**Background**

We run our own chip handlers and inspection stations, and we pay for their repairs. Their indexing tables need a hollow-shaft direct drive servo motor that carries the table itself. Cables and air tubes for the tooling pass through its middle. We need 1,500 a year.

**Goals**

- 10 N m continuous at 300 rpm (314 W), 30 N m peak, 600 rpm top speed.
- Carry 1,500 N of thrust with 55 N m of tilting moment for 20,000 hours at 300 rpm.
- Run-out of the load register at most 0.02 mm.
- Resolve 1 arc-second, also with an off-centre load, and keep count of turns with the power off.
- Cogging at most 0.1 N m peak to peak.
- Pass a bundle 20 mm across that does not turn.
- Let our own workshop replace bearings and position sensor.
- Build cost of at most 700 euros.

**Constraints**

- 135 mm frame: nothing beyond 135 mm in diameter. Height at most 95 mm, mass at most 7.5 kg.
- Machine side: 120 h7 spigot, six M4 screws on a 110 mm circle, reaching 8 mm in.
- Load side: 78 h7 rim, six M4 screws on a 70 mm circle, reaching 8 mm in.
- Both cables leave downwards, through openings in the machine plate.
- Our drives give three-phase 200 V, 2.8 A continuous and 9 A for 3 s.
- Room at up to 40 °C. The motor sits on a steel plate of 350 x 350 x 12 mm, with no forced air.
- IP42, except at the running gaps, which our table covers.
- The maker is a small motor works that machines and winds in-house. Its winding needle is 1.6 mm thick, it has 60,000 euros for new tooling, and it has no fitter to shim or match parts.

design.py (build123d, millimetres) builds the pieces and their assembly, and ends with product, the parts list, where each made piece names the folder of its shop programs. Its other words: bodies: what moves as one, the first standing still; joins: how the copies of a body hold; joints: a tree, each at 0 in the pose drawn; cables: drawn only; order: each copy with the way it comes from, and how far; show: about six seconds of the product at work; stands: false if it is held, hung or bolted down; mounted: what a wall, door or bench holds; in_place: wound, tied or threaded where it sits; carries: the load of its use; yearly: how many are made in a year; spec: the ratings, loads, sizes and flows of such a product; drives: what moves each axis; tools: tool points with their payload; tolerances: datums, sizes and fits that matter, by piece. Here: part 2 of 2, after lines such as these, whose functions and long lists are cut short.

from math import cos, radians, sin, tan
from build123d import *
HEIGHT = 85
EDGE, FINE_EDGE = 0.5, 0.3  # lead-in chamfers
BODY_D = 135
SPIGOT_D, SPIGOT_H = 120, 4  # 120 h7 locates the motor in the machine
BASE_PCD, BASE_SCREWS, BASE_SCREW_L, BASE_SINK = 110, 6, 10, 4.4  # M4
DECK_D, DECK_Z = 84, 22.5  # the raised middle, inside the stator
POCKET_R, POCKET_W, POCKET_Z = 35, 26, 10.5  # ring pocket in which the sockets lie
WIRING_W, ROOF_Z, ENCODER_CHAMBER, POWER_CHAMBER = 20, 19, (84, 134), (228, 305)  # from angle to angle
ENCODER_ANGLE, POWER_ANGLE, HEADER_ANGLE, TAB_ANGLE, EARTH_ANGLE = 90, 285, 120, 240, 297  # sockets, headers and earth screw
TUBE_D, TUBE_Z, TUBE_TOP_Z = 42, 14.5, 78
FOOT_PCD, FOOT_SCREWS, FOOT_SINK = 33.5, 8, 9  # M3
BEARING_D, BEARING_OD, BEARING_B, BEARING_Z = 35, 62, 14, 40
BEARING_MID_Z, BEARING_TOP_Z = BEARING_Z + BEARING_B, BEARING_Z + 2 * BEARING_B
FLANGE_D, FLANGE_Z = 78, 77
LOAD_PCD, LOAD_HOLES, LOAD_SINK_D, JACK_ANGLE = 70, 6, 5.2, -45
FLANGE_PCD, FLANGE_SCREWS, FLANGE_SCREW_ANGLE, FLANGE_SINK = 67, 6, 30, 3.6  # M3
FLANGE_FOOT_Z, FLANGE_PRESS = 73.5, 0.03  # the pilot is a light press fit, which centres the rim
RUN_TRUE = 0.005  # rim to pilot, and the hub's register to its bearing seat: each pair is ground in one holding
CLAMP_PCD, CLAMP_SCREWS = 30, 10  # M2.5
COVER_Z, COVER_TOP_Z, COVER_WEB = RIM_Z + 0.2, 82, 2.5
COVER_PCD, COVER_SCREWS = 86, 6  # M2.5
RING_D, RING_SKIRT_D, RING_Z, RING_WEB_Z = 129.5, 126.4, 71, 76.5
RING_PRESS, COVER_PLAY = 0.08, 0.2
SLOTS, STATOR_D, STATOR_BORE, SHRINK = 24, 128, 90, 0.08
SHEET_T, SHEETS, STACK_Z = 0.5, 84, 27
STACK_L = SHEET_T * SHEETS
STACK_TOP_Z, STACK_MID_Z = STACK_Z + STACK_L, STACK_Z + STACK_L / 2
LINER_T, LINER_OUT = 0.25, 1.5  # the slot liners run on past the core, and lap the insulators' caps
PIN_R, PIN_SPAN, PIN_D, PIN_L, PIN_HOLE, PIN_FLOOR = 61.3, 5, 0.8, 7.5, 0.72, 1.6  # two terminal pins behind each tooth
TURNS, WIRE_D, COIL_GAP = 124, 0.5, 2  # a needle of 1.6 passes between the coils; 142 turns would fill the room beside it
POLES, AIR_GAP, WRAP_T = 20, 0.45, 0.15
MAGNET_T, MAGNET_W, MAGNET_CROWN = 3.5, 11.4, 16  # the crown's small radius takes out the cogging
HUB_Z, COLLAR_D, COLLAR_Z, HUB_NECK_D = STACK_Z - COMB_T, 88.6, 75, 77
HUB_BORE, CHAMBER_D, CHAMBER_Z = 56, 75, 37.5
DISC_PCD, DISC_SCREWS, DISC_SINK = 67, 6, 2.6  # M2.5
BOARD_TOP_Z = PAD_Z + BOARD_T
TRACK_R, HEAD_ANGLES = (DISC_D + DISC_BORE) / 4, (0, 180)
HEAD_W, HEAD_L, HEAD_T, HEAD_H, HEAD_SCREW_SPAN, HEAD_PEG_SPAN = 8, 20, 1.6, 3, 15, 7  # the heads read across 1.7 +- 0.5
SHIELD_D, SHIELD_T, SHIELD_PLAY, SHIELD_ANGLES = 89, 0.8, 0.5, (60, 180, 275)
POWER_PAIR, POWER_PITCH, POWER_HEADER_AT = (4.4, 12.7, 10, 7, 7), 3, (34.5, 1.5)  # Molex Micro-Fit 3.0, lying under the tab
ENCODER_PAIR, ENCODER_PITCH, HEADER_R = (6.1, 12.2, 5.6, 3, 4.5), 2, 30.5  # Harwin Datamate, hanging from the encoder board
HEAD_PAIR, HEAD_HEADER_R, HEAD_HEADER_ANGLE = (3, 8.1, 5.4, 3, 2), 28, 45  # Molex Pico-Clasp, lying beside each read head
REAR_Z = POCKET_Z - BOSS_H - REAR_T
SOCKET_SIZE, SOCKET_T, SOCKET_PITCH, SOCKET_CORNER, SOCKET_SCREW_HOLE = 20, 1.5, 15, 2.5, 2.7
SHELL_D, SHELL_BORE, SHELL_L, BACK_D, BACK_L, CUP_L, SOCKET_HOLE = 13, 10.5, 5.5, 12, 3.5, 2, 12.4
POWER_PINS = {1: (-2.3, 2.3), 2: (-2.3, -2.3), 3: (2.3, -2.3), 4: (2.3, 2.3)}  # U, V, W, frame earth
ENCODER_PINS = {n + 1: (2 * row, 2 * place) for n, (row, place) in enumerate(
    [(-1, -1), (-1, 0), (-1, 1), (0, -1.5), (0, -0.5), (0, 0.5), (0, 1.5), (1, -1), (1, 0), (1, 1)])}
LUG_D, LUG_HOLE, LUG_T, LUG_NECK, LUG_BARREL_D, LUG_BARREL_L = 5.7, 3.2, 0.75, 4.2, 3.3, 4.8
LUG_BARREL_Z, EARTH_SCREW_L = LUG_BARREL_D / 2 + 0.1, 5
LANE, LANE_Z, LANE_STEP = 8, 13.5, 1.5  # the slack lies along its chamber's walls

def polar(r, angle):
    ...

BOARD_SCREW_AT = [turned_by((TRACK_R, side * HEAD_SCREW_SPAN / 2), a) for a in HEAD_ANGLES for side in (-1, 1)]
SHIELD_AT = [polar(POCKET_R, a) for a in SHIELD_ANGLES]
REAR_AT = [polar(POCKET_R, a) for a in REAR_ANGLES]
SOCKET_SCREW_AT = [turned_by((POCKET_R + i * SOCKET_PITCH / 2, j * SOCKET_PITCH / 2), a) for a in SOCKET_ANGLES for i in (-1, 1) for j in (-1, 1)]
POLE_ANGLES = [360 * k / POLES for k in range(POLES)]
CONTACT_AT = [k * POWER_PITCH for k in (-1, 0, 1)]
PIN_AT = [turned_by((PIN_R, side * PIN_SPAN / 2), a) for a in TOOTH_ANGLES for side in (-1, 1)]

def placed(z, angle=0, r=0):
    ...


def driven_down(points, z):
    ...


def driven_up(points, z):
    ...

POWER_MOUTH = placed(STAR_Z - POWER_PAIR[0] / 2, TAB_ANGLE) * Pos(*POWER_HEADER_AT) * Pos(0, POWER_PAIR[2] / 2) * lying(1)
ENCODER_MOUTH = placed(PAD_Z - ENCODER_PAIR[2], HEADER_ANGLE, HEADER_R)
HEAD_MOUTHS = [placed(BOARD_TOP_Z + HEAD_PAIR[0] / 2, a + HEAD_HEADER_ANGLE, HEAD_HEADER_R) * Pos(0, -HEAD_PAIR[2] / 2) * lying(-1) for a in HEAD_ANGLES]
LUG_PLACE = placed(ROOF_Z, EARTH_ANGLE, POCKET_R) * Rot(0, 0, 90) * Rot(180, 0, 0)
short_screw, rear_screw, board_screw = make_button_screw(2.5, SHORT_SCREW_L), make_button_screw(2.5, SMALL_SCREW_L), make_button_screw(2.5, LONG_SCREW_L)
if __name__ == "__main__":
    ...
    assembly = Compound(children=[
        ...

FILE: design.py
        *[place * short_screw for place in driven_down(SHIELD_AT, DECK_Z + SHIELD_T)],  # Shield screw, thread lock
        *[place * board_screw for place in driven_down(BOARD_SCREW_AT, BOARD_TOP_Z + HEAD_T)],  # Board screw, thread lock
        *[place * rear_screw for place in driven_up(REAR_AT, REAR_Z)],  # Rear screw, thread lock
        *[place * short_screw for place in driven_up(SOCKET_SCREW_AT, REAR_Z - SOCKET_T)],  # Socket screw, thread lock
    ])


def copies(name, last, first=1):
    return [f"{name}-{k}" for k in range(first, last + 1)]


def screws(kind, count):
    return copies(f"{kind} screw, thread lock", count)


def lowered(names, travel):
    return {"put": names, "from": [0, 0, 1], "travel": travel}


def raised(names, travel):
    return {"put": names, "from": [0, 0, -1], "travel": travel}


def heading(place, direction, length=1):
    return [round(v, 3) for v in ((place * Pos(*direction)).position - place.position).normalized() * length]


def lead(d, colour, *way):
    """A wire inside the fixed frame, through (place, direction) pairs; a direction is (outward, anticlockwise, up)."""
    through = [["stator", [round(v, 2) for v in place.position], heading(place, direction)] for place, direction in way]
    return {"d": d, "finish": f"{colour} plastic", "through": through}


def cup(angle, pin):
    return placed(REAR_Z + BACK_L + CUP_L, angle, POCKET_R) * Pos(*pin), (0, 0, -1)


def contact(mouth, pair, across=0, along=0):
    """Where a wire leaves the back of a plug."""
    return mouth * Pos(across, along, -pair[4]), (0, 0, -1)


def round_the_end(angle, z, lane, *stations):
    """Round the end of a chamber that lies at this angle; a station is degrees from its outer wall, anticlockwise."""
    return [(placed(z, angle, POCKET_R) * Rot(0, 0, station) * Pos(lane, 0), (0, 1 if stations[-1] > stations[0] else -1, 0)) for station in stations]


def phase_lead(pin, colour):
    z, lane_start = LANE_Z + pin * LANE_STEP, POWER_ANGLE - 8
    return lead(1.3, colour, contact(POWER_MOUTH, POWER_PAIR, along=CONTACT_AT[pin - 1]), (placed(z, lane_start + 2, POCKET_R + LANE), (0, 1, 0)),
                *round_the_end(POWER_CHAMBER[1], z, LANE, 0, 90, 180), (placed(z, lane_start, POCKET_R - LANE), (0, -1, 0)),
                (placed(LANE_Z + (3 + pin) * LANE_STEP / 2, lane_start - 8, POCKET_R - LANE / 2), (1, 0, 0)), cup(POWER_ANGLE, POWER_PINS[pin]))


def earth_lead():
    barrel = LUG_PLACE * Pos(LUG_NECK + LUG_BARREL_L, 0, LUG_BARREL_Z)
    return lead(1.3, "green", (barrel, (1, 0, 0)), *round_the_end(POWER_CHAMBER[1], LANE_Z, LANE, 50, 0),
                (placed(LANE_Z, POWER_ANGLE - 14, POCKET_R + LANE), (0, -1, 0)), (placed(LANE_Z + LANE_STEP / 3, POWER_ANGLE - 20, POCKET_R + LANE / 2), (-1, 0, 0.2)),
                (placed(LANE_Z + 3 * LANE_STEP, POWER_ANGLE - 5, POCKET_R + LANE / 6), (0, 1, 0)), cup(POWER_ANGLE, POWER_PINS[4]))


def encoder_lead(k, pin, colour):
    """From the plug's k-th contact to a pin of the socket."""
    out, up = polar(0.8, 60 * k) if k else (0, 0)
    lane, start, end = LANE - 1 + out, *ENCODER_CHAMBER
    return lead(0.7, colour, contact(ENCODER_MOUTH, ENCODER_PAIR, (k // 4 - 0.5) * ENCODER_PITCH, (k % 4 - 1.5) * ENCODER_PITCH),
                *round_the_end(end, LANE_Z - 1 + up, lane, 165, 90, 0), (placed(LANE_Z + LANE_STEP + up, (start + end) / 2, POCKET_R + lane), (0, -1, 0)),
                *round_the_end(start, LANE_Z + 2 * LANE_STEP + up, lane, 0, -90, -160), cup(ENCODER_ANGLE, ENCODER_PINS[pin]))


def head_lead(angle, mouth):
    """A flat lead of six wires."""
    return lead(0.8, "grey", contact(mouth, HEAD_PAIR), (placed(BOARD_TOP_Z + HEAD_T / 2, angle, TRACK_R) * Pos(0, HEAD_L / 2), (0, -1, 0)))


LAMINATIONS, LINERS, COILS = copies("Stator lamination", SHEETS), copies("Slot liner", SLOTS), copies("Stator coil", SLOTS)
PINS, COMBS, CONTACTS = copies("Terminal pin", len(PIN_AT)), copies("Magnet comb", 2), copies("Power contact", len(CONTACT_AT))
MAGNETS = [f"{('North', 'South')[k % 2]} magnet-{k // 2 + 1}" for k in range(POLES)]
# Under 1500 N and 55 N m together, the load centres 42 mm apart, the lower bearing sees 2.3 kN: 24,000 hours at 300 rpm.
BEARING = "angular contact ball bearing 7007, 35 x 62 x 14, 30 degrees, precision class P5, matched back to back, light preload, 17.5 kN dynamic, 12.6 kN static, FKM seals and grease for 150 C"
POWER_HEADER = "Molex Micro-Fit 3.0 header 43650-0310, 3 pins, 600 V 8.5 A, 105 C"
MAGNET = f"neodymium magnet segment N45SH {STACK_L:g} x {MAGNET_W} x {MAGNET_T}, crowned R{MAGNET_CROWN}"

product = {
    "name": "Direct drive servo motor, hollow shaft, 135 mm, 10 N m",
    "yearly": 1500,
    "pieces": {
        "Base": {"folder": "base", "material": "steel C45", "finish": "nickel"},
        "Housing": {"folder": "housing", "material": "structural steel S355", "finish": "nickel"},
        "Centre tube": {"folder": "centre_tube", "material": "steel C45", "finish": "blackened steel"},
        "Clamp ring": {"folder": "clamp_ring", "material": "steel C45", "finish": "nickel"},
        "Top ring": {"folder": "top_ring", "material": "structural steel S355", "finish": "blackened steel"},
        "Cover": {"folder": "cover", "material": "aluminium 6061-T6", "finish": "#15171f paint"},
        "Stator lamination": {"folder": "lamination", "material": "electrical steel M400-50A", "finish": "steel"},
        "End insulator": {"folder": "insulator", "material": "PPS-GF40", "finish": "#d9cfb4 plastic"},
        # Only paper, wire, resin and tape are bought: the maker lines the slots, needle-winds the teeth, pots them under vacuum and wraps the rotor
        "Slot liner": {"bought": f"aramid slot paper {LINER_T} mm, class 180, cut and creased", "material": "aramid paper", "finish": "#efe6c8 plastic", "grams": 0.46},
        "Terminal pin": {"bought": f"coil former terminal pin {PIN_D} x {PIN_L}, knurled foot, tinned phosphor bronze", "material": "phosphor bronze", "finish": "tin", "grams": 0.03},
        "Stator coil": {"bought": f"enamelled copper winding wire {WIRE_D} mm, grade 2, solderable, class 180, {TURNS} turns", "material": "copper", "finish": "copper", "grams": 24},
        "Stator potting": {"bought": "heat-conducting epoxy potting resin, class 155", "material": "epoxy resin", "finish": "#2b2b2b plastic", "grams": 150},
        "Connection ring": {"folder": "connection_ring", "material": "FR4", "finish": "green plastic"},
        "Power header": {"bought": POWER_HEADER, "material": "LCP", "finish": "black plastic", "grams": 0.7},
        "Power contact": {"bought": POWER_HEADER, "material": "brass", "finish": "tin", "grams": 0.04},
        "Power plug": {"bought": "Molex Micro-Fit 3.0 plug 43645-0300, keyed, latching, 3 pins, 600 V 8.5 A, 105 C", "material": "PBT-GF30 V0", "finish": "black plastic", "grams": 0.6},
        "Rotor hub": {"folder": "rotor_hub", "material": "structural steel S355", "finish": "blackened steel"},  # phosphated
        "North magnet": {"bought": f"{MAGNET}, north outward", "material": "neodymium", "finish": "nickel", "grams": 11.8},
        "South magnet": {"bought": f"{MAGNET}, south outward", "material": "neodymium", "finish": "nickel", "grams": 11.8},
        "Magnet comb": {"folder": "magnet_comb", "material": "PPS-GF40", "finish": "#d9cfb4 plastic"},
        "Magnet wrap": {"bought": f"glass fibre banding tape {WRAP_T} mm, in epoxy, class 180", "material": "glass fibre epoxy", "finish": "#c9c38a plastic", "grams": 3.4},
        "Output flange": {"folder": "output_flange", "material": "steel C45", "finish": "nickel"},
        "Bearing outer ring": {"bought": BEARING, "material": "bearing steel", "finish": "ground steel", "grams": 72},
        "Bearing inner ring": {"bought": BEARING, "material": "bearing steel", "finish": "ground steel", "grams": 82},
        "Disc hub": {"folder": "disc_hub", "material": "steel C45", "finish": "blackened steel"},
        "Code disc": {"bought": "reflective encoder code disc 60 x 49 x 1, chrome on glass, absolute track", "material": "glass", "finish": "chrome", "grams": 2.4},
        "Count magnet": {"bought": "ring magnet 48 x 44 x 2.5, two poles on its face, bonded neodymium", "material": "neodymium", "finish": "dark grey plastic", "grams": 4.3},
        "Encoder shield": {"folder": "encoder_shield", "material": "steel DC01", "finish": "zinc steel"},
        "Encoder board": {"folder": "encoder_board", "material": "FR4", "finish": "green plastic"},
        "Encoder header": {"bought": "Harwin Datamate L-Tek header, 2 x 4 pins, 120 V 3 A, 125 C", "material": "PPS-GF40", "finish": "black plastic", "grams": 0.7},
        "Encoder plug": {"bought": "Harwin Datamate L-Tek plug, keyed, latching, 2 x 4 pins, 120 V 3 A, 125 C", "material": "PPS-GF40", "finish": "black plastic", "grams": 0.6},
        # Heads and disc are sold as a set; each head's lead is crimped into its plug in the board's order: 5 V, ground, clock, data in, data out, select.
        "Read head": {"bought": "reflective optical absolute encoder read head, 24 bits, SPI, 5 V 40 mA, 115 C, with lead", "material": "PPS-GF40", "finish": "black plastic", "grams": 0.7},
        "Head header": {"bought": "Molex Pico-Clasp header 202396-0607, 6 pins, 50 V 1 A, 105 C", "material": "LCP", "finish": "#e8e0c8 plastic", "grams": 0.2},
        "Head plug": {"bought": "Molex Pico-Clasp plug 501330-0600, keyed, 6 pins, 50 V 1 A, 105 C", "material": "PBT-GF30 V0", "finish": "white plastic", "grams": 0.1},
        "Rear cover": {"folder": "rear_cover", "material": "steel DC01", "finish": "zinc steel"},
        "Gasket": {"folder": "gasket", "material": "foam", "finish": "black rubber"},  # closed-cell EPDM
        "Power socket": {"bought": "flange socket, 4 pins, keyed, 250 V 10 A, 125 C, JN1 pattern", "material": "PBT-GF30 V0", "finish": "black plastic", "grams": 5},
        "Encoder socket": {"bought": "flange socket, 10 pins, keyed, 3 A, 125 C, JN1 pattern", "material": "PBT-GF30 V0", "finish": "black plastic", "grams": 5},
        "Earth lug": {"bought": "crimp ring terminal M3, bare, 0.5-1.5 mm2", "material": "copper, tinned", "finish": "tin", "grams": 0.42},
        "Lock washer": {"bought": "spring lock washer M3, DIN 127 B, 3.1 x 6.2 x 0.8", "material": "zinc steel", "finish": "zinc steel", "grams": 0.11},
        "Earth screw": {"bought": "ISO7380 M3x5"},
        "Frame dowel": {"bought": "ISO2338 3x16"},
        "Dowel": {"bought": "ISO2338 3x8"},
        # Cap screws are 12.9, tightened to 3 N m (M4), 1.9 N m (M3) and 0.5 N m (M2.5); the other M2.5 screws to 0.3 N m.
        # The flange then grips the hub with 90 N m, and the base the housing with 180 N m; the bearings' rings are clamped with 11 and 6.5 kN.
        "Base screw, thread lock": {"bought": "ISO4762 M4x10"},
        "Tube screw, thread lock": {"bought": "ISO4762 M3x10"},
        "Flange screw, thread lock": {"bought": "ISO4762 M3x10", "finish": "steel"},
        "Clamp screw, thread lock": {"bought": "ISO4762 M2.5x8", "finish": "steel"},
        "Cover screw, thread lock": {"bought": "ISO10642 M2.5x6", "finish": "zinc steel"},
        "Disc screw, thread lock": {"bought": "ISO4762 M2.5x8", "finish": "steel"},
        "Shield screw, thread lock": {"bought": "ISO7380 M2.5x4"},
        "Board screw, thread lock": {"bought": "ISO7380 M2.5x8"},
        "Rear screw, thread lock": {"bought": "ISO7380 M2.5x6"},
        "Socket screw, thread lock": {"bought": "ISO7380 M2.5x4"},
    },
    "bodies": {
        "stator": ["Base-1"],
        "rotor": ["Rotor hub-1", "Output flange-1", *copies("Bearing outer ring", 2), "Disc hub-1", "Code disc-1", "Count magnet-1", "Dowel-2",
                  *MAGNETS, *COMBS, "Magnet wrap-1", *screws("Flange", FLANGE_SCREWS), *screws("Disc", DISC_SCREWS)],
    },
    "joins": [
        *[[sheet, "Housing-1", "press"] for sheet in LAMINATIONS[2:]],  # shrunk in at 160 C; the lowest two lie in the undercut
        *[[a, b, "glue"] for a, b in zip(LAMINATIONS, LAMINATIONS[1:])],  # bonding varnish
        ["End insulator-1", LAMINATIONS[-1], "glue"],  # tacked on their pegs for winding
        ["End insulator-2", LAMINATIONS[0], "glue"],
        *[[pin, "End insulator-2", "press"] for pin in PINS],
        *[[pin, COILS[k // 2], "solder"] for k, pin in enumerate(PINS)],
        *[[pin, "Connection ring-1", "solder"] for pin in PINS],
        *[[name, "Stator potting-1", "glue"] for name in COILS + LINERS + copies("End insulator", 2) + ["Housing-1"]],  # the resin also holds core and ring
        *[[name, "Rotor hub-1", "glue"] for name in MAGNETS + COMBS],
        *[[name, "Magnet wrap-1", "glue"] for name in COMBS],  # the tape's resin also holds the magnets' crowns
        ["Top ring-1", "Housing-1", "press"],
        ["Output flange-1", "Rotor hub-1", "press"],
        ["Frame dowel-1", "Housing-1", "press"],  # the three pins are m6 in H7, a light drive fit
        ["Dowel-1", "Base-1", "press"],
        ["Dowel-2", "Rotor hub-1", "press"],
        ["Code disc-1", "Disc hub-1", "glue"],  # centred optically, in an elastic adhesive
        ["Count magnet-1", "Disc hub-1", "glue"],
        *[[name, "Connection ring-1", "solder"] for name in ["Power header-1", *CONTACTS]],
        *[[name, "Encoder board-1", "solder"] for name in ["Encoder header-1", *copies("Head header", 2)]],
        # They are plugged in, and come out by hand
        *[[f"{kind} plug-{k}", f"{kind} header-{k}", "press"] for kind, k in (("Power", 1), ("Encoder", 1), ("Head", 1), ("Head", 2))],
    ],
    "joints": [{"name": "axis 1", "type": "hinge", "on": "stator", "moves": "rotor", "at": [0, 0, BEARING_MID_Z], "axis": [0, 0, 1]}],
    # Two paths of four coils of 124 turns a phase give 3.7 N m an ampere with hot magnets: 10.4 N m at 2.8 A, and 30 N m at 9 A as the teeth saturate.
    # Cogging is 0.05 N m from peak to peak. The back voltage is 140 V at 600 rpm; above some 500 rpm the drive's voltage no longer gives the whole peak.
    # A phase has 2.4 ohms cold. At 2.8 A and 300 rpm the hot coils lose 77 W, and iron, bearings and encoder 9 W. On a steel plate of 350 x 350 x 12
    # in air of 40 C the coils reach 110 C, the housing 102, the connection ring 97, magnets and bearings 95, the encoder 91 and the base 85.
    "drives": [{"joint": "axis 1", "by": ["Stator potting-1", "Rotor hub-1"], "rated": 10, "peak": 30, "speed": 3600, "brake": False}],
    "tools": [{"on": "Output flange-1", "at": [0, 0, HEIGHT], "payload_kg": 150}],
    "carries": [{"on": ["Output flange-1"], "newtons": 1500}],
    # Motor rail: three phases of 200 V from the servo drive, 2.8 A rated, 9 A for 3 s at peak. Power socket pins 1, 2, 3 (U, V, W), 0.5 mm2 leads,
    #   power plug, header, connection ring, 24 coils in star. Pin 4 is frame earth, to the lug on the base. All leads have ETFE jackets for 150 C.
    # Encoder rail: 5 V, 0.12 A from the drive on encoder socket pins 4 and 9, through the encoder plug to the encoder board, which feeds both read heads
    #   by their leads, and makes 3.3 V for controller and line driver. Pins 1 and 2 are the serial pair, pin 7 is frame earth.
    # The motor never hangs on the mains: fuses, overload trip and safe torque off are the drive's. It has no brake or fan, and no wire crosses the joint.
    "cables": [
        phase_lead(1, "red"),
        phase_lead(2, "white"),
        phase_lead(3, "blue"),
        earth_lead(),
        *[encoder_lead(k, pin, colour) for k, (pin, colour) in enumerate(
            [(4, "red"), (9, "black"), (1, "blue"), (2, "white"), (8, "orange"), (5, "grey"), (7, "green")])],
        *[head_lead(angle, mouth) for angle, mouth in zip(HEAD_ANGLES, HEAD_MOUTHS)],
    ],
    # The sockets unplug from below. For work on encoder or bearings the buyer's workshop draws the top ring by its six threads, and lifts the rotor out.
    "order": [
        {"group": "ring", "steps": [
            {"put": ["Connection ring-1"]},
            raised(["Power header-1", *CONTACTS], 5)]},
        {"group": "stator", "steps": [
            {"put": LAMINATIONS[:1]},
            *[lowered([sheet], 5) for sheet in LAMINATIONS[1:]],
            raised(["End insulator-2"], 10),
            lowered(LINERS, 50),
            lowered(["End insulator-1"], 10),
            raised(PINS, 10),
            {"put": COILS, "in_place": "wound"},  # the winder wraps each end round its pin, and the pins are dipped in solder
            raised(["@ring"], 10)]},
        {"group": "frame", "steps": [
            {"put": ["Housing-1"]},
            raised(["Frame dowel-1"], 20),
            lowered(["@stator"], 65),
            {"put": ["Stator potting-1"], "in_place": "poured"}]},  # from the open top, between a split core in the bore and a dam in the top ring's seat; the rib's threads are plugged
        {"group": "rotor", "steps": [
            {"put": ["Rotor hub-1"]},
            raised(COMBS[:1], 50),
            *[{"put": [name], "from": heading(placed(0, angle), (1, 0, 0)), "travel": 10} for name, angle in zip(MAGNETS, POLE_ANGLES)],
            raised(COMBS[1:], 10),
            {"put": ["Magnet wrap-1"], "in_place": "wound"},
            lowered(["Dowel-2"], 10),
            lowered(["Output flange-1"], 10),
            lowered(screws("Flange", FLANGE_SCREWS), 15),
            *[raised([f"Bearing outer ring-{k}", f"Bearing inner ring-{k}"], 45) for k in (1, 2)],  # into the hub warmed to 80 C
            raised(["Disc hub-1"], 20),
            raised(screws("Disc", DISC_SCREWS), 20),
            raised(["Count magnet-1"], 15),
            raised(["Code disc-1"], 15)]},
        {"group": "reader", "steps": [
            {"put": ["Encoder board-1"]},
            lowered(copies("Head header", 2), 5),
            raised(["Encoder header-1"], 5),
            *[{"put": [f"Head plug-{k + 1}"], "path": [heading(mouth, (0, 0, -1), HEAD_PAIR[3] + EDGE), [0, 0, 10]]} for k, mouth in enumerate(HEAD_MOUTHS)],
            lowered(copies("Read head", 2), 5)]},
        {"group": "sockets", "steps": [
            {"put": ["Rear cover-1"]},
            raised(["Power socket-1", "Encoder socket-1"], 10),
            raised(screws("Socket", len(SOCKET_SCREW_AT)), 10)]},
        {"put": ["Base-1"]},
        lowered(["Dowel-1"], 15),
        lowered(["Centre tube-1"], 15),
        raised(screws("Tube", FOOT_SCREWS), 20),
        lowered(["@frame"], 85),
        raised(screws("Base", BASE_SCREWS), 20),
        lowered(["Encoder shield-1"], 60),
        lowered(screws("Shield", len(SHIELD_AT)), 60),
        lowered(["@reader"], 65),
        lowered(screws("Board", len(BOARD_SCREW_AT)), 60),
        lowered(["@rotor"], 60),  # its bearings slide down the tube, which a mandrel in the bore lengthens, and keep the magnets off the core
        lowered(["Clamp ring-1"], 20),
        lowered(screws("Clamp", CLAMP_SCREWS), 20),
        lowered(["Top ring-1"], 20),
        lowered(["Cover-1"], 10),
        lowered(screws("Cover", COVER_SCREWS), 10),
        raised(["Gasket-1"], 15),
        raised(["Earth lug-1"], 25),
        raised(["Lock washer-1"], 25),
        raised(["Earth screw-1"], 25),
        {"put": ["Power plug-1"], "path": [heading(POWER_MOUTH, (0, 0, -1), POWER_PAIR[3] + FINE_EDGE), [0, 0, -25]]},
        raised(["Encoder plug-1"], 30),
        raised(["@sockets"], 15),
        raised(screws("Rear", len(REAR_AT)), 15),
    ],
    "show": [
        {"move": {"axis 1": 90}, "seconds": 0.8},
        {"move": {"axis 1": 180}, "seconds": 0.8},
        {"move": {"axis 1": 270}, "seconds": 0.8},
        {"move": {"axis 1": 0}, "seconds": 1.2},
        {"move": {"axis 1": 720}, "seconds": 2.5, "steady": True},
    ],
    # The registers that meet the machine and the load, the bearing seats, and the press fits
    "tolerances": {
        "Base": {"features": [{"at": [SPIGOT_D / 2, 0, SPIGOT_H / 2], "size": "h7"}]},
        "Output flange": {"features": [{"at": [FLANGE_D / 2, 0, COVER_TOP_Z - FLANGE_FOOT_Z], "size": "h7", "position": RUN_TRUE},
                                       {"at": [(HUB_BORE + FLANGE_PRESS) / 2, 0, 2], "size": "js6", "position": RUN_TRUE}]},
        "Centre tube": {"features": [{"at": [BEARING_D / 2, 0, BEARING_MID_Z - TUBE_Z], "size": "h5", "ra": 0.4}]},
        "Rotor hub": {"features": [{"at": [BEARING_OD / 2, 0, BEARING_MID_Z - HUB_Z], "size": [-0.019, -0.009], "ra": 0.8},  # no play even on the smallest P5 outer ring, 0.009 under
                                   {"at": [HUB_BORE / 2, 0, FLANGE_FOOT_Z - HUB_Z], "size": "JS6", "position": RUN_TRUE}]},
        "Housing": {"features": [{"at": [d / 2, 0, z - SPIGOT_H], "size": "JS7"} for d, z in ((STATOR_D, STACK_MID_Z), (RING_D, RING_Z + 2))]},
        "Top ring": {"features": [{"at": [(RING_D + RING_PRESS) / 2, 0, 2], "size": "js7"}]},
    },
    "stands": False,
    "mounted": ["Base-1"],
    "spec": {
        "size": [BODY_D, BODY_D, HEIGHT], "grams": 6500, "volts": 200, "watts": 314, "rpm": 600,  # watts are those at the flange
        "ip": 42,
        "ambient": 97,  # round the warmer of the two boards, at rated torque in a room of 40 C
        "mates": [["Output flange-1", f"PCD {LOAD_PCD}"], ["Base-1", f"PCD {BASE_PCD}"]],
        "loads": [{"on": "Output flange-1", "newtons": 1500, "way": [0, 0, -1], "at": [37, 0, HEIGHT]},  # 55 N m of tilting moment
                  {"joint": "axis 1", "newton_metres": 30}],
    },
}
